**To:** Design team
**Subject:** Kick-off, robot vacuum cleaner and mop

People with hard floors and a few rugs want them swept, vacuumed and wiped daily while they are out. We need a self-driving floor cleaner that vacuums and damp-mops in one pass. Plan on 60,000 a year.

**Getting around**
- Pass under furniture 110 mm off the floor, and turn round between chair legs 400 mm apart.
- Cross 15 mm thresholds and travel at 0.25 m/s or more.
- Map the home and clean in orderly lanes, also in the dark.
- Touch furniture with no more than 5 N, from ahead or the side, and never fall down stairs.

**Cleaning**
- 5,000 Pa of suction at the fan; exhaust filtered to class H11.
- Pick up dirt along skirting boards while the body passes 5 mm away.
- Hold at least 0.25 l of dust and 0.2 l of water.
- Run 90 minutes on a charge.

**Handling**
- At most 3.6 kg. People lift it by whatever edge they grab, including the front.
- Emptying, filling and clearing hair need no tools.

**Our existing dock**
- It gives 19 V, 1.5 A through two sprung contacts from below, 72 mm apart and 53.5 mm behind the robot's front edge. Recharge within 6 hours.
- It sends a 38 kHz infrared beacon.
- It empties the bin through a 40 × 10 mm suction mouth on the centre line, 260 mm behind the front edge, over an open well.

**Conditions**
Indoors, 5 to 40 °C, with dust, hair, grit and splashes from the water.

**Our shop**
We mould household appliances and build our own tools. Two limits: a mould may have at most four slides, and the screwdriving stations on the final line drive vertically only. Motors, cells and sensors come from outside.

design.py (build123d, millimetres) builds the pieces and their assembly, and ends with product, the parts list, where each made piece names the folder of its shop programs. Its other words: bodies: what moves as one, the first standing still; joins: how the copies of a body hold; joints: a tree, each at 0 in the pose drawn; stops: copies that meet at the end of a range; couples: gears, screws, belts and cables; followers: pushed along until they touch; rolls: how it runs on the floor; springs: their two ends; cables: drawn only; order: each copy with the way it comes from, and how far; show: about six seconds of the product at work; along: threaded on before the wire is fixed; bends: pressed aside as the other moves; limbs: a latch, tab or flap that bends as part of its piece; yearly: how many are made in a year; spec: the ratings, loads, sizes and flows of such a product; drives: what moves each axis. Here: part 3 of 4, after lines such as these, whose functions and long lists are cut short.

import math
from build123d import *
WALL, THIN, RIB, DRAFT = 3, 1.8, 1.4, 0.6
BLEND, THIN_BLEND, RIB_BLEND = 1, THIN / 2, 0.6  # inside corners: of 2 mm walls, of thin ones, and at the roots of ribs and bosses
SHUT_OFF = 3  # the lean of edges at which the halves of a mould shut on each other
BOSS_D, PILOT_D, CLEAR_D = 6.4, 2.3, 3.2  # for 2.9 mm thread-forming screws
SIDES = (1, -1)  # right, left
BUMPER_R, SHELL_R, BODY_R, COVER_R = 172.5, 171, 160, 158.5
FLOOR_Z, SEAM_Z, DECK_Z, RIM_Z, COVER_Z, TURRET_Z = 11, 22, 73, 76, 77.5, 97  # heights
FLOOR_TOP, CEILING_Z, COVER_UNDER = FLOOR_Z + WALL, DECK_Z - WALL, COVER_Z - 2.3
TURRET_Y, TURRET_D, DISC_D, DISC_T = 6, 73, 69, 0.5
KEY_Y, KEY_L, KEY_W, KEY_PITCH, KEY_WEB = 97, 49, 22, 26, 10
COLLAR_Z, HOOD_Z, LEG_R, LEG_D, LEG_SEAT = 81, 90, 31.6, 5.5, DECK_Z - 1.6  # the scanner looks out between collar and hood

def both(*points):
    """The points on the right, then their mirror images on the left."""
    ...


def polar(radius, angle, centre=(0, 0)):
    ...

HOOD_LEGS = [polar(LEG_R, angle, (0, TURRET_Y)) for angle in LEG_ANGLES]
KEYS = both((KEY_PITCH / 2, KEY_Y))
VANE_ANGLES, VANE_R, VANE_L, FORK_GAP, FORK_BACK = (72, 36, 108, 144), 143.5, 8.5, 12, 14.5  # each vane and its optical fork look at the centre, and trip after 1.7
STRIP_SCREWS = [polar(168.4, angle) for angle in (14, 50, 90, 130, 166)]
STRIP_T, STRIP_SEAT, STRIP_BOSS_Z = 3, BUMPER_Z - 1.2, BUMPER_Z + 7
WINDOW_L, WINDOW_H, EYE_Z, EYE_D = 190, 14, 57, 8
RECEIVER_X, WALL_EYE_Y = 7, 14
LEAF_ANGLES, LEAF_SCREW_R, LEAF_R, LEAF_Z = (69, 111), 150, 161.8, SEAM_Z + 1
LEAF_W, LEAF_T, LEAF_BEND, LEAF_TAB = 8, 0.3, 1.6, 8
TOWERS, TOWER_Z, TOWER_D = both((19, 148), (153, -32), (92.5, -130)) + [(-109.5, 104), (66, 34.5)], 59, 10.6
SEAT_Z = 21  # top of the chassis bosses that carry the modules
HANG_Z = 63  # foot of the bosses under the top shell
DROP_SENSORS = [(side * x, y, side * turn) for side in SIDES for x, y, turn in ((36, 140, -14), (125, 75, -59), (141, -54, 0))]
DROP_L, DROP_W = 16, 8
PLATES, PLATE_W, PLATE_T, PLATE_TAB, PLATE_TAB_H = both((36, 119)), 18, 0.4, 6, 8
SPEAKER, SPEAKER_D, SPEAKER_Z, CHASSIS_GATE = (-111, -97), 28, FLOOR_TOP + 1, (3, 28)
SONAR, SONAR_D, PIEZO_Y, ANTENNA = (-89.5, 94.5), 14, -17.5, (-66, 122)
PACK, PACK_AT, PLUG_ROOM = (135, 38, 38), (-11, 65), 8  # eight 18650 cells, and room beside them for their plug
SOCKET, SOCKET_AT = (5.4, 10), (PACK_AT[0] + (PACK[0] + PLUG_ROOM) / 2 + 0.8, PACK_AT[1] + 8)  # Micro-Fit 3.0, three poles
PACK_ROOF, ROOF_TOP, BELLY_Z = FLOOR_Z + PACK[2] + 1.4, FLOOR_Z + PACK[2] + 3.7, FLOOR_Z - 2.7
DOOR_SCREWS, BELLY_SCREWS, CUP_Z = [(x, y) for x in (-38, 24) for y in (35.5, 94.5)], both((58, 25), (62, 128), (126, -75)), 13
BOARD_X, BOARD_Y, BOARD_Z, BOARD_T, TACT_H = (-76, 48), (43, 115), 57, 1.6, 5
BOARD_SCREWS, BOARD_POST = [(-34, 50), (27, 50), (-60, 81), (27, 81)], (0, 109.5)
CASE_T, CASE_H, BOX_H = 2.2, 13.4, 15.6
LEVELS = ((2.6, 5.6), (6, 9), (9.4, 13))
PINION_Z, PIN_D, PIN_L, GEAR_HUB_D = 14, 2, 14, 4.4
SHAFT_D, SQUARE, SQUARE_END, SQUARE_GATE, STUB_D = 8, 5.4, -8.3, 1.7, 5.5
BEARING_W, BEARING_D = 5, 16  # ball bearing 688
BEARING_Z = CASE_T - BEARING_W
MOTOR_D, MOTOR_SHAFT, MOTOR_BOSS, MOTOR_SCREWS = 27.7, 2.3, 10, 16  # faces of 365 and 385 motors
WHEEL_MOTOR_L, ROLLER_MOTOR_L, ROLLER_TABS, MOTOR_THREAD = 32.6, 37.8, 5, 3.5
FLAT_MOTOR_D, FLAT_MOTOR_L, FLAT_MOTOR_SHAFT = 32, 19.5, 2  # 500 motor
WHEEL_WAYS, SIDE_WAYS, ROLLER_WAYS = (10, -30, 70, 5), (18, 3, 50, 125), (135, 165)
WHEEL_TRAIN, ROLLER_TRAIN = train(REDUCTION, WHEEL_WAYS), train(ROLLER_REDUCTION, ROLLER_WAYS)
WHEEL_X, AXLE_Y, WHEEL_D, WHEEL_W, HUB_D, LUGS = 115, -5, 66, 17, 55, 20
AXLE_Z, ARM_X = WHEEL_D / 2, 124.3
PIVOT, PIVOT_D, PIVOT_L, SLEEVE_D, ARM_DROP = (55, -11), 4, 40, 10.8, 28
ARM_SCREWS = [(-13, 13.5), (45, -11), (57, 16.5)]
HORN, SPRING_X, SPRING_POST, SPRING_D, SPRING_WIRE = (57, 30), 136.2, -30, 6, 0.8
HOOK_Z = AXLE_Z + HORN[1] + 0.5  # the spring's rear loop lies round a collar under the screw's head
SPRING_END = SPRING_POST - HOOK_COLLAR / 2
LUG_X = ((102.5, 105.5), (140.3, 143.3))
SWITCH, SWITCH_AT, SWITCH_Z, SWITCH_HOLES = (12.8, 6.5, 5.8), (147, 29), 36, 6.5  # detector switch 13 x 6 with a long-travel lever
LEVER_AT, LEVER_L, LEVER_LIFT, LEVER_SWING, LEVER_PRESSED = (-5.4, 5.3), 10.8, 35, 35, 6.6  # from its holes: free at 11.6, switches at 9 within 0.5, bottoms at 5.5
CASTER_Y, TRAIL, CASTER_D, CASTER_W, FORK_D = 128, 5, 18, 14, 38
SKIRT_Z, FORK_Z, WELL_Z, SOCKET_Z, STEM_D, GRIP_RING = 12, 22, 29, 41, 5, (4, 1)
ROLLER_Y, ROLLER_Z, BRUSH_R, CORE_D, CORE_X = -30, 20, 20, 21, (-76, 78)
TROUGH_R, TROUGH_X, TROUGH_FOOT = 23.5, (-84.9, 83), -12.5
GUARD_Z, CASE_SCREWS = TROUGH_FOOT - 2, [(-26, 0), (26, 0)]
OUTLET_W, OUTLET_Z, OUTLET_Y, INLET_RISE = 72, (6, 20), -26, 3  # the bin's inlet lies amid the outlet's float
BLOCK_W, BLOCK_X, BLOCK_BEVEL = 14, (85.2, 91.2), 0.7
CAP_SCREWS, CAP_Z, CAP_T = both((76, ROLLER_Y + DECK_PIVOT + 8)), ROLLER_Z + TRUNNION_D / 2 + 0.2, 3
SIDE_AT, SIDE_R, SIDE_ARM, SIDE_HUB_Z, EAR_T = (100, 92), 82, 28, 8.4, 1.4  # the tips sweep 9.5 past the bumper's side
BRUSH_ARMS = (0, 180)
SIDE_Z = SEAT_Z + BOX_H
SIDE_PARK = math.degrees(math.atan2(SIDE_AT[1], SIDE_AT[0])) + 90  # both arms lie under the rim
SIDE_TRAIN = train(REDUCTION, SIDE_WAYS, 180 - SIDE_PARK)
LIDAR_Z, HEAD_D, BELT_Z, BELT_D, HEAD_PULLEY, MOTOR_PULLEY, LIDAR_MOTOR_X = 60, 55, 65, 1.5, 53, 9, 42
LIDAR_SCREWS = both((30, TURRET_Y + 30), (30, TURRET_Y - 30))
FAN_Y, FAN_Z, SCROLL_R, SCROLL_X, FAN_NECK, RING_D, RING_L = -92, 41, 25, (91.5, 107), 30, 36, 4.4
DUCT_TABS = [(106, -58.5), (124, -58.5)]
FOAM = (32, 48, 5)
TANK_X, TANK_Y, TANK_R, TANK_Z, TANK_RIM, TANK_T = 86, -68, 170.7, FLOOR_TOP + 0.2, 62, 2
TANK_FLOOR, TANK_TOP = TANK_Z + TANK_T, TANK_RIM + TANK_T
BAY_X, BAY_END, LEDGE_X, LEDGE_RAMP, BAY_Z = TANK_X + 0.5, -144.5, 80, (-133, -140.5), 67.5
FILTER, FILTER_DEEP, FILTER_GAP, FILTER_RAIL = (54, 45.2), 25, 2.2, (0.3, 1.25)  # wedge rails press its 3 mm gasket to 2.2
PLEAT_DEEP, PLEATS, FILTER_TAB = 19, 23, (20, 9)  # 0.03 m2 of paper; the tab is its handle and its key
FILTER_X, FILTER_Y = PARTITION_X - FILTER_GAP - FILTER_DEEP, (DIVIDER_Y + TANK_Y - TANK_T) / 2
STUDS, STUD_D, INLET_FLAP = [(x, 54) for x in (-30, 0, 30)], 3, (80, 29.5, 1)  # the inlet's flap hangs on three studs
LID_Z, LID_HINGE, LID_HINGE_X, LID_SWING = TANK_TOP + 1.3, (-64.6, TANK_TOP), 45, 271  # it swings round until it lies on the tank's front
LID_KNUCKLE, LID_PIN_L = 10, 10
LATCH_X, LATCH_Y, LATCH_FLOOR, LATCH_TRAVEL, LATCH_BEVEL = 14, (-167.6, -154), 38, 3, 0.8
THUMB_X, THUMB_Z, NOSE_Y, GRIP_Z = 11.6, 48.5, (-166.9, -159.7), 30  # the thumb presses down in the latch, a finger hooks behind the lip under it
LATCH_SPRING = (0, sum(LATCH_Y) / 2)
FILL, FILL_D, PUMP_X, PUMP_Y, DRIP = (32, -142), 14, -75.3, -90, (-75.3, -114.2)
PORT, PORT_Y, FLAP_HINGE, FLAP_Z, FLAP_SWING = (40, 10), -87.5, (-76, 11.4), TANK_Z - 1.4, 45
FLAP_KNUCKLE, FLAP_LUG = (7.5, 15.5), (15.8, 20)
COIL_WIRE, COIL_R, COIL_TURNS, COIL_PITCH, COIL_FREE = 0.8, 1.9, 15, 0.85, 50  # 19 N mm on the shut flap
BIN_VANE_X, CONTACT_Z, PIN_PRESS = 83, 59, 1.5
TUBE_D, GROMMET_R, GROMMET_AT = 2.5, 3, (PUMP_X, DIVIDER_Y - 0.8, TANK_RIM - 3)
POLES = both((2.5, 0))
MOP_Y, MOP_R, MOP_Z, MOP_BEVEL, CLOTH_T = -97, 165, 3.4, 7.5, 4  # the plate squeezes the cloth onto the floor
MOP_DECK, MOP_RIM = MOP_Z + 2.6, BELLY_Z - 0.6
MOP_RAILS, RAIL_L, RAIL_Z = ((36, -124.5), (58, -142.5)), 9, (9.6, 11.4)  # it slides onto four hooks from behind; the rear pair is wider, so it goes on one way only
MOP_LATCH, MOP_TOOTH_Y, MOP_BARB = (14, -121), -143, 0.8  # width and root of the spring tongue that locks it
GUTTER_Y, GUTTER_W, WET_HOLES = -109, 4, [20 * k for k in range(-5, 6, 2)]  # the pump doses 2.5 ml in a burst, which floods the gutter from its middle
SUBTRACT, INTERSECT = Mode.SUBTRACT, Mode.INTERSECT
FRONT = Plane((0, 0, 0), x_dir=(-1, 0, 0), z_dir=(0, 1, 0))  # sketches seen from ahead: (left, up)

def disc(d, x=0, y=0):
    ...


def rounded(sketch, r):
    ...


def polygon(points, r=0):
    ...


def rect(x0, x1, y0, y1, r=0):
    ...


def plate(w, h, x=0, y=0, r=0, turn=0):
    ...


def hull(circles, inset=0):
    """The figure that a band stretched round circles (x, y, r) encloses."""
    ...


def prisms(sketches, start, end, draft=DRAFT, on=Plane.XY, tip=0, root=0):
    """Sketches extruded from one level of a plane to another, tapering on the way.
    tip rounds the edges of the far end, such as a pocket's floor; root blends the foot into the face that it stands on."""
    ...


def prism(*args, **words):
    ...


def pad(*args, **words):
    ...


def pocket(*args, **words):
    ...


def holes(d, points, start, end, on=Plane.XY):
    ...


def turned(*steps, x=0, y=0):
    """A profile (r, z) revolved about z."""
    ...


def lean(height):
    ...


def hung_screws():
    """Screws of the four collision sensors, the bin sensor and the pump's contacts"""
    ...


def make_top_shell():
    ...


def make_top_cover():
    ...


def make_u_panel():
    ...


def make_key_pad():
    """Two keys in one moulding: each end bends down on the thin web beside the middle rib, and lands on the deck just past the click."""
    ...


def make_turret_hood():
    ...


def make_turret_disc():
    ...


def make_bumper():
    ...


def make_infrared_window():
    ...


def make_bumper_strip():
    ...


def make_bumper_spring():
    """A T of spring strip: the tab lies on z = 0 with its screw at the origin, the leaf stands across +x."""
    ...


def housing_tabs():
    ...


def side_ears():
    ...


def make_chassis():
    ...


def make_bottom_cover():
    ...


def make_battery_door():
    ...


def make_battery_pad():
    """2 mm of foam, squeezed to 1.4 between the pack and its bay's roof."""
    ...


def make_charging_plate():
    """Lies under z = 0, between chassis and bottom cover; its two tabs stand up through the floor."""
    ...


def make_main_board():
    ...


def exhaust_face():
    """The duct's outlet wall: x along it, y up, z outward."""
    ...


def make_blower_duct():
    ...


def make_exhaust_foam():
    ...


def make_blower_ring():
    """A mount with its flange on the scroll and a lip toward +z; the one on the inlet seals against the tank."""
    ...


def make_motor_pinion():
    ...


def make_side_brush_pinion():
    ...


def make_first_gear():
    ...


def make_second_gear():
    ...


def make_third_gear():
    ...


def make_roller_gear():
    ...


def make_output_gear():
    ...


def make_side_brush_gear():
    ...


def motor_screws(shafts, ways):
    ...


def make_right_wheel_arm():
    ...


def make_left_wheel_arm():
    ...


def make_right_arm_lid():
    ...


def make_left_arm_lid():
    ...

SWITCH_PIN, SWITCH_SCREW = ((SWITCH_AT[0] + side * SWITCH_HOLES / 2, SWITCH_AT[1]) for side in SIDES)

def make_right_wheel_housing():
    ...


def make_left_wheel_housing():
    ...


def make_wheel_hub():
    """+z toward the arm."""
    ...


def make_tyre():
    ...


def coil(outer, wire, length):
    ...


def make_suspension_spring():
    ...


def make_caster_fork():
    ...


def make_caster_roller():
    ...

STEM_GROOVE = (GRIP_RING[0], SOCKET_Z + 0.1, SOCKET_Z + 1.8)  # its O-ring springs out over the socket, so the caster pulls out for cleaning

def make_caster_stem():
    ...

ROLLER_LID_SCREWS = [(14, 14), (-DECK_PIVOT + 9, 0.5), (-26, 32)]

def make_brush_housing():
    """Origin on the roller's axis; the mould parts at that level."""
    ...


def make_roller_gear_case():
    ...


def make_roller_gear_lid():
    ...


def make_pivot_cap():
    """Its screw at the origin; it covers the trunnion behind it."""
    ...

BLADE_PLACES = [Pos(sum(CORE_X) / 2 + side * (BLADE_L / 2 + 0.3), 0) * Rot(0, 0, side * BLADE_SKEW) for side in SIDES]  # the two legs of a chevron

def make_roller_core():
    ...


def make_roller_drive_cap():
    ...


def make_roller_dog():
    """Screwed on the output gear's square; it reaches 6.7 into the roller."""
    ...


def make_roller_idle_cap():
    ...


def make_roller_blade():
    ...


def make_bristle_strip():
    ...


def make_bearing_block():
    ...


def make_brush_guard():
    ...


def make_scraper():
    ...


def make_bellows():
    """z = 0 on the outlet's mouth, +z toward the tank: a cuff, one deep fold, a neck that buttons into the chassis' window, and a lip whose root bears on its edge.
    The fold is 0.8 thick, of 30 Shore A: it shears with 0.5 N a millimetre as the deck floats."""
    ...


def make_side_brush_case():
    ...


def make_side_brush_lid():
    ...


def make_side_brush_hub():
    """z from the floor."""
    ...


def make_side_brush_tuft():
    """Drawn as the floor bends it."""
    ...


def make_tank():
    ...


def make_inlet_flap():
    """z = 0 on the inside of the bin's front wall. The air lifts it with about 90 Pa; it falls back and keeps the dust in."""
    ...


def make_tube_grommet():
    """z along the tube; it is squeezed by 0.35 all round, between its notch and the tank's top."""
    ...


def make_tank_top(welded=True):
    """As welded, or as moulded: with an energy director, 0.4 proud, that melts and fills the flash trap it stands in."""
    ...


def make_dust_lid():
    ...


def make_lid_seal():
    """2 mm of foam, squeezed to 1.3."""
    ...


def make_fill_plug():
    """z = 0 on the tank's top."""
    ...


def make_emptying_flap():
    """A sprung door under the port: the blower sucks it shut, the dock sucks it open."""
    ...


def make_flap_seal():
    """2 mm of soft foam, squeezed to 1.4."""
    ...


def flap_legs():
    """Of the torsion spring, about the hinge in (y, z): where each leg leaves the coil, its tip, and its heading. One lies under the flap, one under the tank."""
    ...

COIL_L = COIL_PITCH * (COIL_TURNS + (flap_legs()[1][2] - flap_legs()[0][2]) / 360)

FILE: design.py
def make_flap_spring():
    """z along the hinge's pin."""
    with BuildPart() as spring:
        pad(disc(2 * COIL_R + COIL_WIRE) - disc(2 * COIL_R - COIL_WIRE), -COIL_WIRE / 2, COIL_L + COIL_WIRE / 2, 0)
        for (root, tip, _), z in zip(flap_legs(), (0, COIL_L)):
            way = Vector(tip) - Vector(root)
            add(Solid.make_cylinder(COIL_WIRE / 2 - 0.01, way.length, Plane((*root, z), z_dir=way)))
    return spring.part


def thumb_lip():
    return rect(0.3 - THUMB_X, THUMB_X - 0.3, 0.5 - TANK_R, LATCH_Y[0] + 1, 0.4)


def make_tank_latch():
    """A pocket for the thumb, open to the rear; each cheek ends in a nose that catches behind the top shell's rim."""
    (back, front), (heel, toe), low = LATCH_Y, NOSE_Y, LATCH_FLOOR + LATCH_TRAVEL
    half = LATCH_X - 0.3  # its sides stand clear of the well, which leaves room for the gate's scar
    with BuildPart() as latch:
        pad(rect(-half, half, back, front, 1), low + LATCH_BEVEL, TANK_RIM)
        pad(rect(-half, half, back, front, 1), low + LATCH_BEVEL, low, 45)  # lands inside the blends of the well's floor
        pocket(rect(2 - half, half - 2, back + 1.6, front - 1.8, 1), low, THUMB_Z - 2, tip=THIN_BLEND)
        pocket(rect(-THUMB_X - 0.1, THUMB_X + 0.1, -200, front - 1.8, 1.2), TANK_RIM, THUMB_Z, tip=THIN_BLEND)
        pad(thumb_lip(), THUMB_Z - 2, THUMB_Z, 0)
        pad(disc(5.4, *LATCH_SPRING) - disc(2.6, *LATCH_SPRING), THUMB_Z - 2, THUMB_Z - 4)
        ramp = prism(polygon([(heel - 1, TANK_RIM), (toe + 1, TANK_RIM), (toe + 1, BAY_Z - 2), (heel + 1.7, BAY_Z + 2.3), (heel - 1, BAY_Z + 2.3)]), -20, 20, 0, Plane.YZ)
        add([nose & ramp for nose in prisms([rect(s * (THUMB_X + 0.1), s * (half - 0.25), heel, toe) for s in SIDES], TANK_RIM, CEILING_Z)])
    return latch.part


LATCH_SPRING_D, LATCH_SPRING_L = 7, THUMB_Z - 2 - LATCH_FLOOR


def make_latch_spring():
    return coil(LATCH_SPRING_D, 0.5, LATCH_SPRING_L)


def make_filter_frame():
    """+z toward the blower; a grid, two wedge rails and a pull tab on the dusty side. Any other way round, the tab stops it proud."""
    w, h = FILTER[0] / 2, FILTER[1] / 2
    with BuildPart() as frame:
        pad(plate(*FILTER, r=1), FILTER_DEEP, 0)
        pocket(plate(FILTER[0] - 3.2, FILTER[1] - 3.2, r=0.5), FILTER_DEEP, 1.5)
        pocket([plate(10.4, 12.2, (i - 1.5) * 12, (j - 1) * 13.8, 1) for i in range(4) for j in range(3)], 0, 1.5, 0)
        pad(plate(FILTER_TAB[0], THIN, 0, h - 1.4, 0.5), 0, -FILTER_TAB[1])
        for side in SIDES:
            pad(polygon([(1.5 - h, 0), (1.5 - h, -FILTER_RAIL[0]), (h - 1.5, 0.06 - FILTER_RAIL[1]), (h - 1.5, 0)]), side * (w - 3), side * (w - 1), 0, Plane.YZ)
    return frame.part


def make_filter_gasket():
    with BuildPart() as gasket:
        pad(plate(*FILTER, r=1) - plate(FILTER[0] - 6.4, FILTER[1] - 6.4, r=1), 0, 3, 0)
    return gasket.part


def make_foam_prefilter():
    with BuildPart() as foam:
        pad(plate(FILTER[0] - 3.6, FILTER[1] - 3.6, r=0.8), 0, 3, 0)
    return foam.part


def make_h11_filter():
    w, h, deep, folds = FILTER[0] - 3.5, FILTER[1] - 3.5, PLEAT_DEEP, PLEATS
    with BuildPart() as pack:
        pad(plate(w, h, r=0.6) - plate(w - 2, h - 2), 0, deep, 0)
        ridge = [((k / folds - 1) * (w - 1.6) / 2, 0.1 + (deep - 3.2) * (k % 2)) for k in range(2 * folds + 1)]
        pad(polygon(ridge + [(x, z + 3) for x, z in ridge[::-1]]), 0.5 - h / 2, h / 2 - 0.5, 0, Plane.XZ)
    return pack.part


def mop_plan(inset, front=MOP_Y):
    return rounded(rect(-200, 200, -200, front) & disc(2 * (MOP_R - inset)), 6 - inset)


def mop_windows():
    """Openings under the lips of the four hooks."""
    plans = [rect(s * (x + 2.05), s * (x + 6.15), y - RAIL_L / 2 - 0.7, y + RAIL_L / 2 + 0.5) for x, y in MOP_RAILS for s in SIDES]
    return prisms(plans, MOP_Z, RAIL_Z[1] + 0.25, SHUT_OFF)


def mop_slots():
    """Either side of the spring tongue: 3 N on its end free it."""
    wide, root = MOP_LATCH
    return prisms([rect(s * (wide / 2 - 0.2), s * (wide / 2 + 1.6), -MOP_R - 1, root) for s in SIDES], MOP_RIM, MOP_Z, SHUT_OFF)

def make_mop_plate():
    deck, rim, half, (wide, root), tooth = MOP_DECK, MOP_RIM, GUTTER_W / 2, MOP_LATCH, RAIL_Z[1] + MOP_BARB
    with BuildPart() as mop:
        pad(mop_plan(0), rim, MOP_Z)
        pocket(polygon([(MOP_Y - MOP_BEVEL, MOP_Z), (MOP_Y, rim - 0.9), (MOP_Y, MOP_Z)]), -MOP_R, MOP_R, 0, Plane.YZ)  # rides up a sill
        feeder = lambda grow: rect(DRIP[0] - half - grow, half + grow, DRIP[1] - half - grow, DRIP[1] + half + grow)
        pocket(mop_plan(WALL, GUTTER_Y - half - 1.2) - feeder(1.2), rim, deck, 0)
        pocket([rect(WET_HOLES[0] - 4, WET_HOLES[-1] + 4, GUTTER_Y - half, GUTTER_Y + half, 1), feeder(0), rect(-half, half, DRIP[1], GUTTER_Y)], rim, rim - 2.5, 0)
        holes(1, [(x, GUTTER_Y) for x in WET_HOLES], MOP_Z, deck)
        pad([plate(RIB, 5, x, MOP_Y - 5) for x in (-72, -24, 24, 72)], rim, TANK_Z)  # these and the next bear under the tank
        pad([rect(x - RIB / 2, x + RIB / 2, y, root) for x, y in both((24, -152), (72, -136))], deck, TANK_Z)
        pad([rect(s * (x + 2.6), s * (x + 8.1), y - RAIL_L / 2, y + RAIL_L / 2 - 0.2) for x, y in MOP_RAILS for s in SIDES], deck, TANK_Z - 0.3)
        add(mop_windows() + mop_slots(), mode=SUBTRACT)
        barb = [(MOP_TOOTH_Y, deck), (MOP_TOOTH_Y + 0.06, tooth), (MOP_TOOTH_Y + 0.7, tooth), (MOP_TOOTH_Y + 2.4, tooth - 1.1), (MOP_TOOTH_Y + 2.5, deck)]
        add(prism(polygon(barb), -wide, wide, 0, Plane.YZ) & prism(plate(wide - 3, 20, 0, MOP_TOOTH_Y), deck, TANK_Z))
    return mop.part


def make_mop_cloth():
    with BuildPart() as cloth:
        pad(mop_plan(-1.5, MOP_Y - MOP_BEVEL), 0, CLOTH_T, 0)
    return cloth.part


# ---------------------------------------------------------------- Bought parts
def screw(d, length, head, high, point):
    with BuildPart() as bolt:
        add(turned((0, -length), (d / 2 - point * 0.5, -length), (d / 2, point - length), (d / 2, 0), (head / 2, 0), (head / 2, 0.46 * high),
            ((0.44 * head, 0.8 * high), (0.32 * head, high)), (0, high)))
        pocket(plate(0.5 * head, 0.13 * head) + plate(0.13 * head, 0.5 * head), high, 0.45 * high, 0)
    return bolt.part


def make_screw():
    return screw(2.9, 9.5, 5.5, 2.4, 2.3)


def make_small_screw():
    return screw(2.2, 6.5, 4.2, 1.8, 1.76)


def make_switch_screw():
    return screw(1.7, 9.5, 3.2, 1.4, 1.36)


def make_motor_screw():
    return screw(2.5, 5, 5, 2.1, 0.3)


def dowel(d, length):
    with BuildPart() as pin:
        pad(disc(d), 0, length, 0)
        chamfer(pin.edges().filter_by(GeomType.CIRCLE), d / 10)
    return pin.part


def race(bore, outside, width):
    with BuildPart() as ring:
        pad(disc(outside) - disc(bore), 0, width, 0)
    return ring.part


def make_grip_ring():
    with BuildPart() as ring:
        Torus(sum(GRIP_RING) / 2, GRIP_RING[1] / 2)
    return ring.part


def motor(d, length, shaft, boss=MOTOR_BOSS, thread=2.5, pitch=MOTOR_SCREWS, boss_h=2, tabs=3):
    """Face on z = 0, can toward -z, screws along x."""
    with BuildPart() as can:
        pad(disc(d), 0, 3 - length, 0)
        fillet(can.faces().sort_by(Axis.Z)[-1].edges(), 0.9)
        pad(disc(d - 1), 3 - length, -length, 0)
        pad(disc(boss), 0, boss_h, 0)
        pad([plate(0.5, 2.8, s * d / 3) for s in SIDES], -length, -length - tabs, 0)  # terminals
        if length > 30:
            pocket([plate(8, 3, 0, s * d / 2) for s in SIDES], 6 - length, 10 - length, 0)  # cooling windows
        holes(shaft + 0.06, [(0, 0)], boss_h, -length)
        holes(thread, both((pitch / 2, 0)), 0, -MOTOR_THREAD)
    return can.part


def motor_shaft(d, back, front):
    with BuildPart() as shaft:
        pad(disc(d), -back, front, 0)
        chamfer(shaft.edges().filter_by(GeomType.CIRCLE), 0.2)
    return shaft.part


def make_encoder_board():
    """z = 0 on the motor's tail."""
    with BuildPart() as board:
        pad(disc(MOTOR_D - 2) - disc(5) - [plate(0.6, 2.9, s * MOTOR_D / 3) for s in SIDES], 0, -1.2, 0)
        pad([plate(4, 1.5, 0, -8.6), plate(11, 3.6, 0, 9.4)], -1.2, -6, 0)  # Hall sensor and plug
    return board.part


def make_wheel_switch():
    """Centred between its mounting holes, the lever toward +y."""
    length, high, thick = SWITCH
    with BuildPart() as switch:
        pad(rect(-length / 2, length / 2, -1.5, high - 1.5, 0.4), -thick / 2, thick / 2, 0)
        pad([rect(x - 0.25, x + 0.25, -5, -1.5) for x in (-5.08, 0, 5.08)], -0.6, 0.6, 0)
        holes(2, both((SWITCH_HOLES / 2, 0)), -thick / 2, thick / 2)
        holes(1.3, [LEVER_AT], -1.7, 1.7)
    return switch.part


def make_switch_lever():
    with BuildPart() as lever:
        pad([disc(1.2, *LEVER_AT), plate(LEVER_L, 0.3, *polar(LEVER_L / 2, LEVER_LIFT, LEVER_AT), turn=LEVER_LIFT)], -1.6, 1.6, 0)
    return lever.part


def make_key_switch():
    with BuildPart() as switch:
        pad(plate(6, 6), 0, 3.5, 0)
        pad([plate(9, 0.7, 0, side * 2.25) for side in SIDES], 0, 0.3, 0)
        holes(3.7, [(0, 0)], 3.5, 2.2)
    return switch.part


def make_key_button():
    with BuildPart() as button:
        pad(disc(3.5), 2.7, TACT_H, 0)
    return button.part


def optical_switch(gap, floor, tip):
    """Its screw at the origin, under z = 0; the slot opens toward +y."""
    half = max(gap / 2 + 3, 6)
    with BuildPart() as fork:
        pad(rect(-4, 4, -4, 5, 1), 0, -2, 0)
        pad(rect(-half, half, 4, tip) - rect(-gap / 2, gap / 2, floor, tip + 1), -2, 4, 0)
        pad(rect(-4, 4, 4.5, 8.5), -2, -6, 0)  # plug
        holes(CLEAR_D, [(0, 0)], 0, -2)
    return fork.part


def make_collision_sensor():
    return optical_switch(FORK_GAP, FORK_BACK - 6, FORK_BACK + 0.5)


def make_bin_sensor():
    return optical_switch(3.2, 10, 14.5)


def make_drop_sensor():
    """Its flange on z = 0, its window below; two barbs snap under the chassis' floor."""
    with BuildPart() as sensor:
        pad(plate(DROP_L, DROP_W, r=1.5), -WALL, 9, 0)
        pad(plate(DROP_L + 2, DROP_W + 2, r=2), 0, 1.2, 0)
        pad(plate(8, 4), 9, 13, 0)  # plug
        pocket([plate(2, 5, side * (DROP_L / 2 - 0.7)) for side in SIDES], -WALL, 7, 0)
        for side in SIDES:
            barb = ((-0.8, 7), (0, 7), (0, -WALL - 0.05), (0.6, -WALL - 0.05), (-0.2, -WALL - 1.6), (-0.8, -WALL - 1.6))
            pad(polygon([(side * (DROP_L / 2 + u), z) for u, z in barb]), -2, 2, 0, Plane.XZ)
        holes(4.4, both((3.8, 0)), -WALL, 0.6 - WALL)
    return sensor.part


def make_carpet_sensor():
    """Its flange on z = 0, its transducer looking down."""
    with BuildPart() as sensor:
        pad(disc(SONAR_D), -WALL, 8, 0)
        pad(disc(SONAR_D + 2.4), 0, 1.2, 0)
        pad(plate(8, 4), 8, 13, 0)  # plug
        holes(SONAR_D - 3, [(0, 0)], -WALL, 0.5 - WALL)
    return sensor.part


def make_dirt_sensor():
    with BuildPart() as piezo:
        pad(disc(12), 0, 0.3, 0)
        pad(disc(9), 0.3, 0.6, 0)
    return piezo.part


def make_antenna():
    with BuildPart() as antenna:
        pad(plate(30, 8, r=1), 0, -0.4, 0)
    return antenna.part


def make_infrared_eye():
    """Looks along +z."""
    with BuildPart() as eye:
        pad(plate(12, 12, r=1), -4, 0, 0)
        pad(disc(EYE_D), 0, 4, 0)
        fillet(eye.faces().sort_by(Axis.Z)[-1].edges(), 0.8)
    return eye.part


def make_spring_contacts():
    """Its screw at the origin, under z = 0."""
    with BuildPart() as block:
        pad(rect(-4, 4, -5, 4, 1), 0, -2, 0)
        pad(rect(-5, 5, -12, -4), 0, -7, 0)
        pad([disc(1, x, -7.5) for x, _ in POLES], -7, -9, 0)  # solder tails
        holes(1.7, [(x, CONTACT_Z - HANG_Z) for x, _ in POLES], -12, -6, FRONT)
        holes(CLEAR_D, [(0, 0)], 0, -2)
    return block.part


def make_spring_pin():
    """Its tip at the origin, looking toward -y; drawn as the tank presses it in."""
    with BuildPart() as pin:
        pad(disc(1.6), 0, 7, 0, FRONT)
    return pin.part


def make_contact_block():
    with BuildPart() as block:
        pad(rect(-5, 5, -2.2, 0), -3, 3, 0)
        pad([rect(-6, 6, -5, -2.2), rect(-6, 6, 0, 1)], -3, 3, 0)
        holes(3, POLES, -5, 1, FRONT)
    return block.part


def make_contact_pad():
    with BuildPart() as contact:
        pad(disc(3), -5, 1, 0, FRONT)
    return contact.part


def make_water_pump():
    with BuildPart() as pump:
        pad(plate(12, 15, r=4), 0, 17, 0)
        pad(plate(14, 16, r=2), 17, 25, 0)
        pad([disc(3, 0, y) - disc(1.4, 0, y) for y in (-4, 4)], 25, 29, 0)
    return pump.part


def make_battery_pack():
    with BuildPart() as pack:
        pad(plate(*PACK[1:], y=PACK[2] / 2, r=8), -PACK[0] / 2, PACK[0] / 2, 0, Plane.YZ)
        fillet(pack.faces().filter_by(Axis.X).edges(), 1.5)
    return pack.part


def make_battery_socket():
    """Its flange on z = 0, on the roof of the battery's bay; two ears snap under the roof."""
    roof = PACK_ROOF - ROOF_TOP
    with BuildPart() as socket:
        pad(plate(*SOCKET), -13, 2, 0)
        pad(plate(SOCKET[0], SOCKET[1] + 4), 0, 1, 0)
        for side in SIDES:
            ear = ((-0.1, -9), (1.1, roof - 0.05), (0.4, roof - 0.05), (-0.1, -7))
            pad(polygon([(side * (SOCKET[1] / 2 + u), z) for u, z in ear]), -1.5, 1.5, 0, Plane.YZ)
        pocket(plate(SOCKET[0] - 1.6, SOCKET[1] - 1.6), -13, -6, 0)
    return socket.part


def make_battery_plug():
    """Drawn in its socket."""
    with BuildPart() as plug:
        pad(plate(SOCKET[0] - 1.56, SOCKET[1] - 1.56), -6, -13, 0)  # the grip of its contacts
        pad(plate(*SOCKET), -13, -20, 0)
    return plug.part


def make_speaker():
    """Its face on z = 0."""
    r = SPEAKER_D / 2
    with BuildPart() as speaker:
        add(turned((r, 0), (r, 2.2), (r - 4, 3.4), (7, 3.4), (7, 5), (0, 5), (0, 1.6), (5, 2), (r - 2.5, 0.6), (r - 2.5, 0)))
    return speaker.part


def make_blower():
    """Sketched as (forward, up); z along the robot's x from the scroll's inlet face."""
    deep, r = SCROLL_X[1] - SCROLL_X[0], SCROLL_R
    spiral = lambda inset: hull([(0.8, -0.5, r - 1.6), (-0.4, 0.4, r - 0.6)], inset)
    with BuildPart() as blower:
        pad(spiral(0) + rect(0, 17, 10, r - 0.4), 0, deep, 0)
        pad(disc(FAN_NECK), 0, -4.4, 0)
        pad(disc(FAN_NECK), deep, deep + 11, 0)  # motor with its driver
        pocket(spiral(1.2) + rect(0, 18, 11.2, r - 1.6), 1.2, deep - 1.2, 0)
        holes(FAN_NECK - 3, [(0, 0)], -4.4, 1.2)
        holes(3.06, [(0, 0)], deep - 1.2, deep + 9)
    return blower.part


def make_impeller():
    deep = SCROLL_X[1] - SCROLL_X[0]
    with BuildPart() as impeller:
        pad(disc(42), deep - 3, deep - 1.8, 0)
        pad([plate(11, 0.9, *polar(15, a), turn=a - 40) for a in range(0, 360, 40)], deep - 3, 2, 0)
        pad(disc(7), deep - 3, deep - 8, 0)
        pad(disc(3), deep - 2, deep + 8.8, 0)
    return impeller.part


def make_lidar_base():
    """z = 0 on its upper face."""
    ears = [(x, y - TURRET_Y) for x, y in LIDAR_SCREWS]
    with BuildPart() as base:
        pad(hull([(x, y, 5) for x, y in ears] + [(LIDAR_MOTOR_X, 0, 14.5), (-8, 0, 30)]), 0, -2.5, 0)
        pad(plate(50, 48, -3, r=4), -2.5, -6, 0)  # its board and coil
        pad(plate(5, 12, -31), -2.5, -7, 0)  # plug
        pad(disc(28), 0, 2, 0)
        pad(disc(25) - disc(19), 2, 9, 0)  # ball bearing 6805
        holes(CLEAR_D, ears, 0, -2.5)
        holes(6.1, [(LIDAR_MOTOR_X, 0)], 0, -2.5)
    return base.part


def groove(d, z):
    return Solid.make_torus(d / 2, BELT_D / 2 + 0.02, Plane.XY.offset(z))


def make_lidar_head():
    r, top = HEAD_D / 2, TURRET_Z - 4 - LIDAR_Z
    with BuildPart() as head:
        add(turned((18.5, 1.5), (HEAD_PULLEY / 2 + 0.3, 1.5), (HEAD_PULLEY / 2 + 0.3, 9), (r, 11), (r, top - 1.5), (r - 1.5, top), (0, top), (0, 11), (16.5, 11),
            (16.5, 9), (18.5, 9)))
        add(groove(HEAD_PULLEY, BELT_Z - LIDAR_Z), mode=SUBTRACT)
        for x, d in ((-11, 5.5), (10, 8)):  # laser and lens
            holes(d, [(x, (COLLAR_Z + HOOD_Z) / 2 - LIDAR_Z)], r - 7, r, FRONT)
    return head.part


def make_lidar_pulley():
    """With the motor's shaft; z = 0 on the motor's face."""
    level = BELT_Z - LIDAR_Z + 2.5
    with BuildPart() as pulley:
        pad(disc(2), -10, level, 0)
        pad(disc(MOTOR_PULLEY + 0.6), level - 2, level + 2, 0)
        add(groove(MOTOR_PULLEY, level), mode=SUBTRACT)
    return pulley.part


def make_lidar_belt():
    path = hull([(0, 0, HEAD_PULLEY / 2), (LIDAR_MOTOR_X, 0, MOTOR_PULLEY / 2)]).outer_wire()
    with BuildPart() as belt:
        sweep(Plane(path @ 0, z_dir=path % 0) * disc(BELT_D), path)
    return belt.part


# ---------------------------------------------------------------- Places
def frame(origin, x_dir, z_dir):
    return Location(Plane(origin, x_dir=x_dir, z_dir=z_dir))


def up(points, z):
    """Screws driven from below."""
    return [Location((x, y, z), (180, 0, 0)) for x, y in points]


def down(points, z):
    return [Location((x, y, z)) for x, y in points]


# Each gearbox: its frame, its hand, its shafts and their directions
RIGHT, LEFT = [(frame((s * ARM_X, AXLE_Y, AXLE_Z), (0, 1, 0), (s, 0, 0)), s, WHEEL_TRAIN, WHEEL_WAYS) for s in SIDES]
SIDE = (frame((*SIDE_AT, SIDE_Z), (-1, 0, 0), (0, 0, -1)), 1, SIDE_TRAIN, SIDE_WAYS)
ROLLER = (frame((TROUGH_X[0], ROLLER_Y, ROLLER_Z), (0, -1, 0), (-1, 0, 0)), 1, ROLLER_TRAIN, ROLLER_WAYS)
ARMS = (RIGHT, LEFT)


def inside(box, point, z=0, turn=0):
    place, hand, *_ = box
    return place * Location((point[0], hand * point[1], z), (0, 0, hand * turn))


def on_shaft(box, k, z=0):
    return inside(box, box[2][k], z, box[2][k][2])


def on_motor(box, z=0):
    return inside(box, box[2][-1], z, box[3][-1] - 90)


DECK = Location((0, ROLLER_Y, ROLLER_Z))
BLOWER = frame((SCROLL_X[0], FAN_Y, FAN_Z), (0, 1, 0), (1, 0, 0))
FILTER_Z = (TANK_FLOOR + TANK_RIM) / 2
FILTER_AT = frame((FILTER_X - lean(TANK_RIM - FILTER_Z), FILTER_Y, FILTER_Z), (0, 1, 0), (1, 0, -lean(1)))  # leans with the partition
INLET_AT = Location((0, TANK_Y - TANK_T - lean(TANK_RIM - STUDS[0][1]), STUDS[0][1]), (90 - DRAFT, 0, 0))
SWITCHES = [Location((s * SWITCH_AT[0], AXLE_Y + SWITCH_AT[1], SWITCH_Z + SWITCH[2] / 2), (0, 180 * (s > 0), 0)) for s in SIDES]  # each lever points at its arm
FORKS = [Location((*at, HANG_Z), (0, 0, a - 90)) for at, a in zip(hung_screws(), VANE_ANGLES)]
LIDAR = Location((0, TURRET_Y, LIDAR_Z))
BRUSH = Location((*SIDE_AT, 0), (0, 0, SIDE_PARK))
CASTER_AXLE = (0, CASTER_Y - TRAIL, CASTER_D / 2)
PIEZO_AT = (0, ROLLER_Y + PIEZO_Y, ROLLER_Z + OUTLET_Z[1] + THIN + lean(PIEZO_Y + 6))  # on the roof of the deck's outlet
EYE_R = BODY_R - WALL - 1.1


def across(x, y, z, way=1):
    """A piece whose z runs along the robot's x."""
    return frame((x, y, z), (0, 1, 0), (way, 0, 0))


if __name__ == "__main__":
    screw_, small_screw, motor_screw = make_screw(), make_small_screw(), make_motor_screw()
    gear_pin, pivot_pin, hinge_pin = dowel(PIN_D, PIN_L), dowel(PIVOT_D, PIVOT_L), dowel(PIN_D, LID_PIN_L)
    inner_ring, outer_ring = race(SHAFT_D, 10.6, BEARING_W), race(12.6, BEARING_D, BEARING_W)
    first_gear, second_gear, third_gear, output_gear, motor_pinion = make_first_gear(), make_second_gear(), make_third_gear(), make_output_gear(), make_motor_pinion()
    wheel_motor, wheel_shaft = motor(MOTOR_D, WHEEL_MOTOR_L, MOTOR_SHAFT), motor_shaft(MOTOR_SHAFT, WHEEL_MOTOR_L + 5.5, 6)
    encoder_board, encoder_magnet, wheel_switch = make_encoder_board(), race(MOTOR_SHAFT, 13, 2.5), make_wheel_switch()
    lever, switch_screw, key_switch, key_button = make_switch_lever(), make_switch_screw(), make_key_switch(), make_key_button()
    spring_pin, contact_pad = make_spring_pin(), make_contact_pad()
    hub, tyre, spring, leaf = make_wheel_hub(), make_tyre(), make_suspension_spring(), make_bumper_spring()
    blade, bristles, tuft, pivot_cap, ring = make_roller_blade(), make_bristle_strip(), make_side_brush_tuft(), make_pivot_cap(), make_blower_ring()
    collision_sensor, drop_sensor, eye, charging_plate = make_collision_sensor(), make_drop_sensor(), make_infrared_eye(), make_charging_plate()
    assembly = Compound(children=[
        Location() * make_chassis(),  # Chassis-1
        Location() * make_top_shell(),  # Top shell-1
        Location() * make_top_cover(),  # Top cover-1
        Location() * make_u_panel(),  # U panel-1
        Location((0, KEY_Y, 0)) * make_key_pad(),  # Key pad-1
        Location((0, TURRET_Y, 0)) * make_turret_hood(),  # Turret hood-1
        Location((0, TURRET_Y, TURRET_Z - DISC_T)) * make_turret_disc(),  # Turret disc-1
        *[place * screw_ for place in up(TOWERS, TOWER_Z - 2)],  # Shell screw
        *[place * small_screw for place in up(HOOD_LEGS, LEG_SEAT)],  # Hood screw
        Location() * make_bumper(),  # Bumper-1
        Location() * make_infrared_window(),  # Infrared window-1
        Location() * make_bumper_strip(),  # Bumper strip-1
        *[place * small_screw for place in up(STRIP_SCREWS, STRIP_SEAT)],  # Strip screw
        *[Location((*polar(LEAF_SCREW_R, a), LEAF_Z), (0, 0, a)) * leaf for a in LEAF_ANGLES],  # Bumper spring
        *[place * screw_ for place in down([polar(LEAF_SCREW_R, a) for a in LEAF_ANGLES], LEAF_Z + LEAF_T)],  # Leaf screw
        Location((0, AXLE_Y, 0)) * make_right_wheel_housing(),  # Right wheel housing-1
        Location((0, AXLE_Y, 0)) * make_left_wheel_housing(),  # Left wheel housing-1
        *[place * screw_ for place in down(housing_tabs(), SEAT_Z + 2)],  # Housing screw
        across(ARM_X, AXLE_Y, AXLE_Z) * make_right_wheel_arm(),  # Right wheel arm-1
        across(-ARM_X, AXLE_Y, AXLE_Z) * make_left_wheel_arm(),  # Left wheel arm-1
        across(ARM_X, AXLE_Y, AXLE_Z) * make_right_arm_lid(),  # Right arm lid-1
        across(-ARM_X, AXLE_Y, AXLE_Z) * make_left_arm_lid(),  # Left arm lid-1
        *[inside(box, PIVOT, LUG_X[1][1] - ARM_X - PIVOT_L) * pivot_pin for box in ARMS],  # Arm pivot pin
        *[on_motor(box) * wheel_motor for box in ARMS],  # Wheel motor
        *[on_motor(box) * wheel_shaft for box in ARMS],  # Wheel motor shaft
        *[on_motor(box, -WHEEL_MOTOR_L) * encoder_board for box in ARMS],  # Encoder board
        *[on_motor(box, -WHEEL_MOTOR_L - 5) * encoder_magnet for box in ARMS],  # Encoder magnet
        *[on_shaft(box, -1) * motor_pinion for box in ARMS],  # Motor pinion
        on_shaft(ROLLER, -1, LEVELS[2][0] - LEVELS[0][0]) * motor_pinion,  # Motor pinion-3
        *[on_shaft(box, 3) * first_gear for box in (*ARMS, SIDE)],  # First gear
        *[on_shaft(box, 2) * second_gear for box in (*ARMS, SIDE)],  # Second gear
        *[on_shaft(box, 1) * third_gear for box in (*ARMS, SIDE)],  # Third gear
        *[on_shaft(box, 0) * output_gear for box in (*ARMS, ROLLER)],  # Output gear
        *[inside(box, shaft, (BOX_H - PIN_L) / 2) * gear_pin for box in (*ARMS, SIDE, ROLLER) for shaft in box[2][1:-1]],  # Gear pin
        *[inside(box, at, CASE_T) * motor_screw for box in (*ARMS, SIDE, ROLLER) for at in motor_screws(*box[2:])],  # Motor screw
        *[on_shaft(box, 0, BEARING_Z) * inner_ring for box in (*ARMS, ROLLER)],  # Output bearing inner ring
        *[on_shaft(box, 0, BEARING_Z) * outer_ring for box in (*ARMS, ROLLER)],  # Output bearing outer ring
        *[inside(box, at, BOX_H - 2) * small_screw for box, points in ((RIGHT, ARM_SCREWS), (LEFT, ARM_SCREWS), (ROLLER, ROLLER_LID_SCREWS)) for at in points],  # Lid screw
        *[across(s * WHEEL_X, AXLE_Y, AXLE_Z, s) * hub for s in SIDES],  # Wheel hub
        *[across(s * WHEEL_X, AXLE_Y, AXLE_Z, s) * tyre for s in SIDES],  # Tyre
        *[across(s * (WHEEL_X - 1), AXLE_Y, AXLE_Z, -s) * screw_ for s in SIDES],  # Wheel screw
        *[Location((s * SPRING_X, AXLE_Y + SPRING_END, AXLE_Z + HORN[1]), (-90, 0, 0)) * spring for s in SIDES],  # Suspension spring
        *[place * screw_ for place in down(both((SPRING_X, AXLE_Y + SPRING_POST)), HOOK_Z)],  # Spring screw
        *[place * wheel_switch for place in SWITCHES],  # Wheel drop switch
        *[place * lever for place in SWITCHES],  # Switch lever
        *[place * switch_screw for place in down(both((SWITCH_SCREW[0], AXLE_Y + SWITCH_SCREW[1])), SWITCH_Z + SWITCH[2])],  # Switch screw
        Location((0, CASTER_Y, 0)) * make_caster_fork(),  # Caster fork-1
        Location((0, CASTER_Y, 0)) * make_caster_stem(),  # Caster stem-1
        Location((0, CASTER_Y, STEM_GROOVE[1] + GRIP_RING[1] / 2)) * make_grip_ring(),  # Caster ring-1
        across(*CASTER_AXLE) * make_caster_roller(),  # Caster roller-1
        across(-10, *CASTER_AXLE[1:]) * dowel(3, 20),  # Caster axle-1
        DECK * make_brush_housing(),  # Brush housing-1
        ROLLER[0] * make_roller_gear_case(),  # Roller gear case-1
        ROLLER[0] * make_roller_gear_lid(),  # Roller gear lid-1
        *[inside(ROLLER, at, CASE_T) * screw_ for at in CASE_SCREWS],  # Case screw
        on_shaft(ROLLER, 1) * make_roller_gear(),  # Roller gear-1
        on_motor(ROLLER) * motor(MOTOR_D, ROLLER_MOTOR_L, MOTOR_SHAFT, tabs=ROLLER_TABS),  # Roller motor-1
        on_motor(ROLLER) * motor_shaft(MOTOR_SHAFT, ROLLER_MOTOR_L, 12),  # Roller motor shaft-1
        DECK * across(TROUGH_X[0] - BEARING_Z, 0, 0) * make_roller_dog(),  # Roller dog-1
        DECK * across(TROUGH_X[0] - SQUARE_END + 1.7, 0, 0) * screw_,  # Dog screw-1
        DECK * make_roller_core(),  # Roller core-1
        DECK * across(CORE_X[0], 0, 0, -1) * make_roller_drive_cap(),  # Roller drive cap-1
        DECK * across(CORE_X[1], 0, 0) * make_roller_idle_cap(),  # Roller idle cap-1
        *[DECK * Rot(turn, 0, 0) * place * Rot(90, 0, 0) * blade for turn in (90, 270) for place in BLADE_PLACES],  # Roller blade
        *[DECK * Rot(turn, 0, 0) * place * Rot(90, 0, 0) * bristles for turn in (0, 180) for place in BLADE_PLACES],  # Bristle strip
        DECK * across(CORE_X[1] - 6, 0, 0) * dowel(3, 16),  # Roller pin-1
        DECK * across(BLOCK_X[0], 0, 0) * race(3, 4.3, 3),  # Roller bearing inner ring-1
        DECK * across(BLOCK_X[0], 0, 0) * race(5.4, 7, 3),  # Roller bearing outer ring-1
        DECK * across(BLOCK_X[0], 0, 0) * make_bearing_block(),  # Bearing block-1
        DECK * make_brush_guard(),  # Brush guard-1
        DECK * Location((0, -16, GUARD_Z)) * make_scraper(),  # Scraper-1
        DECK * Location((0, OUTLET_Y, 0), (90, 0, 0)) * make_bellows(),  # Bellows-1
        *[place * pivot_cap for place in down(CAP_SCREWS, CAP_Z)],  # Pivot cap
        *[place * screw_ for place in down(CAP_SCREWS, CAP_Z + CAP_T)],  # Cap screw
        SIDE[0] * make_side_brush_case(),  # Side brush case-1
        SIDE[0] * make_side_brush_lid(),  # Side brush lid-1
        on_motor(SIDE) * motor(FLAT_MOTOR_D, FLAT_MOTOR_L, FLAT_MOTOR_SHAFT),  # Side brush motor-1
        on_motor(SIDE) * motor_shaft(FLAT_MOTOR_SHAFT, FLAT_MOTOR_L, 6),  # Side brush motor shaft-1
        on_shaft(SIDE, -1) * make_side_brush_pinion(),  # Side brush pinion-1
        on_shaft(SIDE, 0) * make_side_brush_gear(),  # Side brush gear-1
        *[place * screw_ for place in down(side_ears(), SIDE_Z - CASE_H + EAR_T)],  # Drive screw
        BRUSH * make_side_brush_hub(),  # Side brush hub-1
        *[BRUSH * Rot(0, 0, a) * tuft for a in BRUSH_ARMS],  # Side brush tuft
        BLOWER * make_blower(),  # Blower-1
        BLOWER * make_impeller(),  # Blower impeller-1
        *[across(x, FAN_Y, FAN_Z, way) * ring for x, way in zip(SCROLL_X, (-1, 1))],  # Blower ring
        Location() * make_blower_duct(),  # Blower duct-1
        Location(exhaust_face().offset(-THIN - FOAM[2] - 0.2)) * make_exhaust_foam(),  # Exhaust foam-1
        *[place * screw_ for place in down(DUCT_TABS, SEAT_Z + 2)],  # Duct screw
        LIDAR * make_lidar_base(),  # Lidar base-1
        LIDAR * make_lidar_head(),  # Lidar head-1
        LIDAR * Location((0, 0, 2)) * race(25, 28.8, 7),  # Lidar bearing inner ring-1
        LIDAR * Location((0, 0, 2)) * race(33.2, 37, 7),  # Lidar bearing outer ring-1
        LIDAR * Location((LIDAR_MOTOR_X, 0, -2.5)) * motor(24.4, 12.3, 2, 6, 2, 17, 1.2),  # Lidar motor-1
        LIDAR * Location((LIDAR_MOTOR_X, 0, -2.5)) * make_lidar_pulley(),  # Lidar motor pulley-1
        Location((0, TURRET_Y, BELT_Z)) * make_lidar_belt(),  # Lidar belt-1
        *[place * screw_ for place in up(LIDAR_SCREWS, LIDAR_Z - 2.5)],  # Lidar screw
        Location((0, 0, BOARD_Z)) * make_main_board(),  # Main board-1
        *[place * small_screw for place in down(BOARD_SCREWS, BOARD_Z + BOARD_T)],  # Board screw
        *[place * key_switch for place in down(KEYS, BOARD_Z + BOARD_T)],  # Key switch
        *[place * key_button for place in down(KEYS, BOARD_Z + BOARD_T)],  # Key button
        Location((*PACK_AT, FLOOR_Z)) * make_battery_pack(),  # Battery pack-1
        Location((*PACK_AT, PACK_ROOF)) * make_battery_pad(),  # Battery pad-1
        Location((*SOCKET_AT, ROOF_TOP)) * make_battery_socket(),  # Battery socket-1
        Location((*SOCKET_AT, ROOF_TOP)) * make_battery_plug(),  # Battery plug-1
        Location() * make_battery_door(),  # Battery door-1
        *[place * screw_ for place in up(DOOR_SCREWS, CUP_Z - 1.7)],  # Door screw
        Location() * make_bottom_cover(),  # Bottom cover-1
        *[place * screw_ for place in up(BELLY_SCREWS, CUP_Z - 1.7)],  # Cover screw
        *[place * charging_plate for place in down(PLATES, FLOOR_Z)],  # Charging plate
        *[Location((x, y, FLOOR_TOP), (0, 0, turn)) * drop_sensor for x, y, turn in DROP_SENSORS],  # Drop sensor
        *[place * collision_sensor for place in FORKS],  # Collision sensor
        Location((*hung_screws()[4], HANG_Z), (0, 0, 180)) * make_bin_sensor(),  # Bin sensor-1
        Location((*hung_screws()[5], HANG_Z)) * make_spring_contacts(),  # Pump contacts-1
        *[Location((PUMP_X + x, TANK_Y + 1, CONTACT_Z)) * spring_pin for x, _ in POLES],  # Spring pin
        *[place * screw_ for place in up(hung_screws(), HANG_Z - 2)],  # Sensor screw
        *[Location((s * RECEIVER_X, EYE_R, EYE_Z), (-90, 0, 0)) * eye for s in SIDES],  # Dock receiver
        across(EYE_R - 0.8, WALL_EYE_Y, EYE_Z) * eye,  # Wall sensor-1
        Location((*SONAR, FLOOR_TOP)) * make_carpet_sensor(),  # Carpet sensor-1

        Location(PIEZO_AT, (DRAFT, 0, 0)) * make_dirt_sensor(),  # Dirt sensor-1
        Location((*ANTENNA, CEILING_Z)) * make_antenna(),  # Antenna-1
        Location((*SPEAKER, SPEAKER_Z)) * make_speaker(),  # Speaker-1
        Location() * make_tank(),  # Tank-1
        Location() * make_tank_top(),  # Tank top-1
        Location() * make_dust_lid(),  # Dust lid-1
        Location((0, 0, LID_Z)) * make_lid_seal(),  # Lid seal-1
        *[across(s * (LID_HINGE_X - LID_PIN_L / 2), *LID_HINGE, s) * hinge_pin for s in SIDES],  # Lid pin
        Location() * make_tank_latch(),  # Tank latch-1
        Location((*LATCH_SPRING, LATCH_FLOOR)) * make_latch_spring(),  # Latch spring-1
        Location((*FILL, TANK_TOP)) * make_fill_plug(),  # Fill plug-1
        Location() * make_emptying_flap(),  # Emptying flap-1
        Location((0, PORT_Y, FLAP_Z)) * make_flap_seal(),  # Flap seal-1
        across(-FLAP_LUG[1], *FLAP_HINGE) * dowel(PIN_D, 2 * FLAP_LUG[1]),  # Flap pin-1
        across(-COIL_L / 2, *FLAP_HINGE) * make_flap_spring(),  # Flap spring-1
        Location(GROMMET_AT, (90, 0, 0)) * make_tube_grommet(),  # Tube grommet-1
        INLET_AT * make_inlet_flap(),  # Inlet flap-1
        FILTER_AT * make_filter_frame(),  # Filter frame-1
        FILTER_AT * Location((0, 0, 1.5)) * make_foam_prefilter(),  # Foam prefilter-1
        FILTER_AT * Location((0, 0, 4.5)) * make_h11_filter(),  # H11 filter-1
        FILTER_AT * Location((0, 0, FILTER_DEEP)) * make_filter_gasket(),  # Filter gasket-1
        Location((PUMP_X, PUMP_Y, TANK_FLOOR)) * make_water_pump(),  # Water pump-1
        Location((PUMP_X, TANK_Y, CONTACT_Z)) * make_contact_block(),  # Contact block-1
        *[Location((PUMP_X + x, TANK_Y, CONTACT_Z)) * contact_pad for x, _ in POLES],  # Contact pad
        Location() * make_mop_plate(),  # Mop plate-1
        Location() * make_mop_cloth(),  # Mop cloth-1
    ])


# ---------------------------------------------------------------- The product
def made(material, finish, *names, **words):
    return {name: {"folder": name.lower().replace(" ", "_"), "material": material, "finish": finish, **words} for name in names}


def bought(what, *names, **words):
    return {name: {"bought": what, **words} for name in names}


def unit(what, **parts):
    """The parts of one bought unit: name=(material, finish, grams)."""
    return {name.replace("_", " "): {"bought": what, "material": material, "finish": finish, "grams": grams} for name, (material, finish, grams) in parts.items()}


def copies(name, first, last=None):
    return [f"{name}-{k}" for k in range(first, (last or first) + 1)]


def one(*names, k=1):
    return [f"{name}-{k}" for name in names]


def put(names, way=None, travel=30, **words):
    return {"put": names, **({"from": way, "travel": travel} if way else {}), **words}


def point(place, x=0, y=0, z=0):
    return [round(v, 3) for v in (place * Location((x, y, z))).position]


def hinge(name, on, at, axis, **words):
    return {"name": name, "type": "hinge", "on": on, "moves": name, "at": list(at), "axis": axis, **words}


def slide(name, on, at, axis, **words):
    return {**hinge(name, on, at, axis, **words), "type": "slide"}


X, Y, Z, LEFTWARD, BEHIND, BELOW = [1, 0, 0], [0, 1, 0], [0, 0, 1], [-1, 0, 0], [0, -1, 0], [0, 0, -1]
GLOSS, MATT = "#0c0c0e gloss plastic", "#1c1b1d plastic"

pieces = {
    **made("ABS", GLOSS, "Top shell", "Bumper"),
    **made("ABS", "#1a1719 plastic", "Top cover"),
    **made("ABS", "#242222 plastic", "U panel"),
    **made("PC", "#2a2d33 plastic", "Key pad"),
    **made("PC", "#1c0a0c gloss plastic", "Infrared window"),
    **made("PC-ABS", GLOSS, "Turret hood"),
    **made("aluminium 5052-H32", "#3a3837 anodised aluminium", "Turret disc"),
    **made("ABS", MATT, "Chassis", "Bottom cover", "Bumper strip", "Battery door", "Right wheel housing", "Left wheel housing", "Wheel hub", "Brush housing",
        "Blower duct", "Mop plate"),
    **made("ABS", MATT, "Tank top", set=True),
    **made("ABS", "#55585c plastic", "Brush guard", "Roller core", "Filter frame"),
    **made("ABS", "#2b2c30 plastic", "Tank", "Dust lid", "Emptying flap"),
    **made("PA6-GF30", MATT, "Right wheel arm", "Left wheel arm", "Right arm lid", "Left arm lid", "Roller gear case", "Roller gear lid", "Side brush case",
        "Side brush lid", "Caster fork"),
    **made("acetal (POM)", "white plastic", "First gear", "Third gear", "Roller gear", "Roller dog", "Caster roller"),
    **made("PA6", "#e8e0c8 plastic", "Motor pinion", "Side brush pinion", "Output gear", "Side brush gear"),
    **made("PA6-GF30", "#e8e0c8 plastic", "Second gear"),
    **made("ABS", "#55585c plastic", "Roller drive cap", "Roller idle cap"),
    **made("PA6", MATT, "Side brush hub"),
    **made("acetal (POM)", "#55585c plastic", "Bearing block", "Pivot cap", "Tank latch"),
    **made("TPE", "#303032 rubber", "Tyre"),
    **made("rubber EPDM", "black rubber", "Blower ring", "Scraper", "Bellows"),
    **made("rubber NR", "#d9641e rubber", "Roller blade"),
    **made("silicone", "#6a6d70 rubber", "Fill plug", "Tube grommet", "Inlet flap"),
    **made("foam", "#2e2e2e foam", "Exhaust foam", "Foam prefilter", "Lid seal", "Flap seal", "Filter gasket", "Battery pad"),
    **made("felt", "#8d9399 fabric", "Mop cloth"),
    **made("stainless spring steel 301", "stainless steel", "Bumper spring", flexible=True),
    **made("brass C260", "nickel", "Charging plate"),
    **made("stainless steel 304", "stainless steel", "Suspension spring", "Latch spring", "Flap spring"),
    **made("cold-heading steel C10C", "zinc steel", "Caster stem"),
    **made("FR4", "green", "Main board"),
    **bought("TAPPING 2.9x9.5", *(f"{use} screw" for use in ("Shell", "Leaf", "Housing", "Wheel", "Spring", "Case", "Cap", "Drive", "Duct", "Lidar",
        "Cover", "Door", "Sensor", "Dog"))),
    **bought("TAPPING 2.2x6.5", "Hood screw", "Strip screw", "Lid screw", "Board screw"),
    **bought("TAPPING 1.7x9.5", "Switch screw"),
    **bought("ISO7045 M2.5x5", "Motor screw"),  # with a locking patch
    **bought(f"ISO2338 {PIN_D}x{PIN_L}", "Gear pin"),
    **bought("ORING 4x1", "Caster ring"),  # it retains the stem, and seals nothing
    **unit(f"knurled hinge pin {PIVOT_D} x {PIVOT_L}", Arm_pivot_pin=("stainless steel", "stainless steel", 3.9)),
    **unit("pin 3 x 16, knurled at one end", Roller_pin=("stainless steel", "stainless steel", 0.9)),
    **unit("knurled hinge pin 3 x 20", Caster_axle=("stainless steel", "stainless steel", 1.1)),
    **unit(f"knurled hinge pin {PIN_D} x {LID_PIN_L}", Lid_pin=("stainless steel", "stainless steel", 0.25)),
    **unit(f"knurled hinge pin {PIN_D} x {2 * FLAP_LUG[1]}", Flap_pin=("stainless steel", "stainless steel", 1)),
    **bought("BEARING 688", "Output bearing inner ring", "Output bearing outer ring"),
    **bought("BEARING 683", "Roller bearing inner ring", "Roller bearing outer ring"),
    **unit("brushed DC motor 365, 12 V, 6000 rpm, knurled shaft, with Hall encoder and suppression capacitors", Wheel_motor=("steel", "zinc steel", 58),
           Wheel_motor_shaft=("steel", "steel", 1.4), Encoder_board=("FR4", "green plastic", 2), Encoder_magnet=("ferrite", "black plastic", 1.5)),
    **unit("brushed DC motor 385, 12 V, 9500 rpm, knurled shaft, with suppression capacitors", Roller_motor=("steel", "zinc steel", 75),
           Roller_motor_shaft=("steel", "steel", 1.6)),
    **unit("brushed DC motor 500, 12 V, 8500 rpm, knurled shaft, with suppression capacitors", Side_brush_motor=("steel", "zinc steel", 45),
           Side_brush_motor_shaft=("steel", "steel", 0.6)),
    **unit("brushless blower motor with fan 14.4 V 30 W, 40000 rpm, 5000 Pa, with driver and speed sensor", Blower=("PBT", "white plastic", 85),
           Blower_impeller=("PBT", "#d8d8d8 plastic", 10)),
    **unit("360 degree triangulation lidar scanner 5 V 2 W, with motor, belt and optical encoder", Lidar_base=("PC", MATT, 62), Lidar_head=("PC", "black plastic", 68),
           Lidar_bearing_inner_ring=("steel", "steel", 9), Lidar_bearing_outer_ring=("steel", "steel", 13), Lidar_motor=("steel", "zinc steel", 22),
           Lidar_motor_pulley=("acetal", "white plastic", 1), Lidar_belt=("rubber", "black rubber", 0.4)),
    **unit("lithium-ion battery pack 14.4 V 6.4 Ah, eight 18650 cells of 3.2 Ah, with protection board and thermistor", Battery_pack=("PVC", "#1e78d8 plastic", 410)),
    **unit("micro diaphragm pump 5 V 1 W with check valves", Water_pump=("ABS", "#c8c8c8 plastic", 16)),
    **unit("voice speaker 28 mm, 8 ohm, 0.5 W", Speaker=("steel", "zinc steel", 6)),
    **unit("infrared reflective drop sensor 3.3 V, with plug", Drop_sensor=("PC", "#1c0a0c plastic", 2.5)),
    **unit("slotted optical switch 3.3 V, 12 mm gap, with plug", Collision_sensor=("PBT", "black plastic", 1.8)),
    **unit("slotted optical switch 3.3 V, with plug", Bin_sensor=("PBT", "black plastic", 1.5)),
    **unit("infrared receiver 38 kHz 3.3 V, with lens", Dock_receiver=("PC", "#1c0a0c plastic", 1.5)),
    **unit("infrared distance sensor 3.3 V, with lens", Wall_sensor=("PC", "#1c0a0c plastic", 1.5)),
    **unit("ultrasonic carpet sensor 3.3 V, 300 kHz, with driver and plug", Carpet_sensor=("PBT", "black plastic", 3)),
    **unit("piezo impact sensor 12 mm, with shielded two-core lead", Dirt_sensor=("brass", "brass", 0.4)),
    **unit("adhesive 2.4 GHz antenna with coaxial lead", Antenna=("PET", "black plastic", 0.5)),
    **unit("lever detector switch 12.8 x 6.5 x 5.8, sliding contact, 6 mm of travel, 0.1 A", Wheel_drop_switch=("PBT", "black plastic", 0.6), Switch_lever=("stainless steel", "stainless steel", 0.1)),
    **unit("tactile switch 6 x 6 x 5, surface mount, 1.6 N", Key_switch=("PBT", "black plastic", 0.2), Key_button=("PBT", "black plastic", 0.03)),
    **unit("Micro-Fit 3.0 panel socket, 3 poles, 8 A", Battery_socket=("PA6", "black plastic", 1)),
    **unit("Micro-Fit 3.0 plug, 3 poles, 8 A", Battery_plug=("PA6", "black plastic", 0.8)),
    **unit("spring-pin connector, 2 poles, 1 A", Pump_contacts=("PBT", "black plastic", 1), Spring_pin=("brass", "gold", 0.12)),
    **unit("contact pad block, 2 poles, 1 A", Contact_block=("PBT", "black plastic", 0.5), Contact_pad=("brass", "gold", 0.3)),
    **unit("H11 pleated filter 50.5 x 41.7 x 19, 23 pleats", H11_filter=("paper", "white", 9)),
    **unit("nylon strip brush 74 x 11", Bristle_strip=("nylon", "black plastic", 1)),
    **unit("nylon bristle tuft 3 x 67", Side_brush_tuft=("nylon", "#3a3a3a plastic", 0.5)),
}
for name in ("Wheel motor", "Roller motor", "Side brush motor"):
    pieces[name]["threads"] = [{"male": False, "d": 2.5, "pitch": 0.45, "from": [x, 0, 0], "to": [x, 0, -MOTOR_THREAD]} for x, _ in both((MOTOR_SCREWS / 2, 0))]

bodies, joints, couples, followers, joins, stops, springs, drives, groups = {"frame": ["Chassis-1"]}, [], [], [], [], [], [], [], []


def gearing(output, carrier, box, stages, axis, wheels, names):
    """Hinges and meshes of a train from its output back to the motor; wheels: the copies on each shaft, the gear first."""
    names = [output] + names
    for k, (_, wheel, small) in enumerate(stages, 1):
        bodies[names[k]] = wheels[k]
        joints.append(hinge(names[k], carrier, point(on_shaft(box, k, CASE_T)), axis))
        couples.append({"follows": names[k], "drive": names[k - 1], "ratio": -wheel / small, "between": [wheels[k][0], wheels[k - 1][0]]})
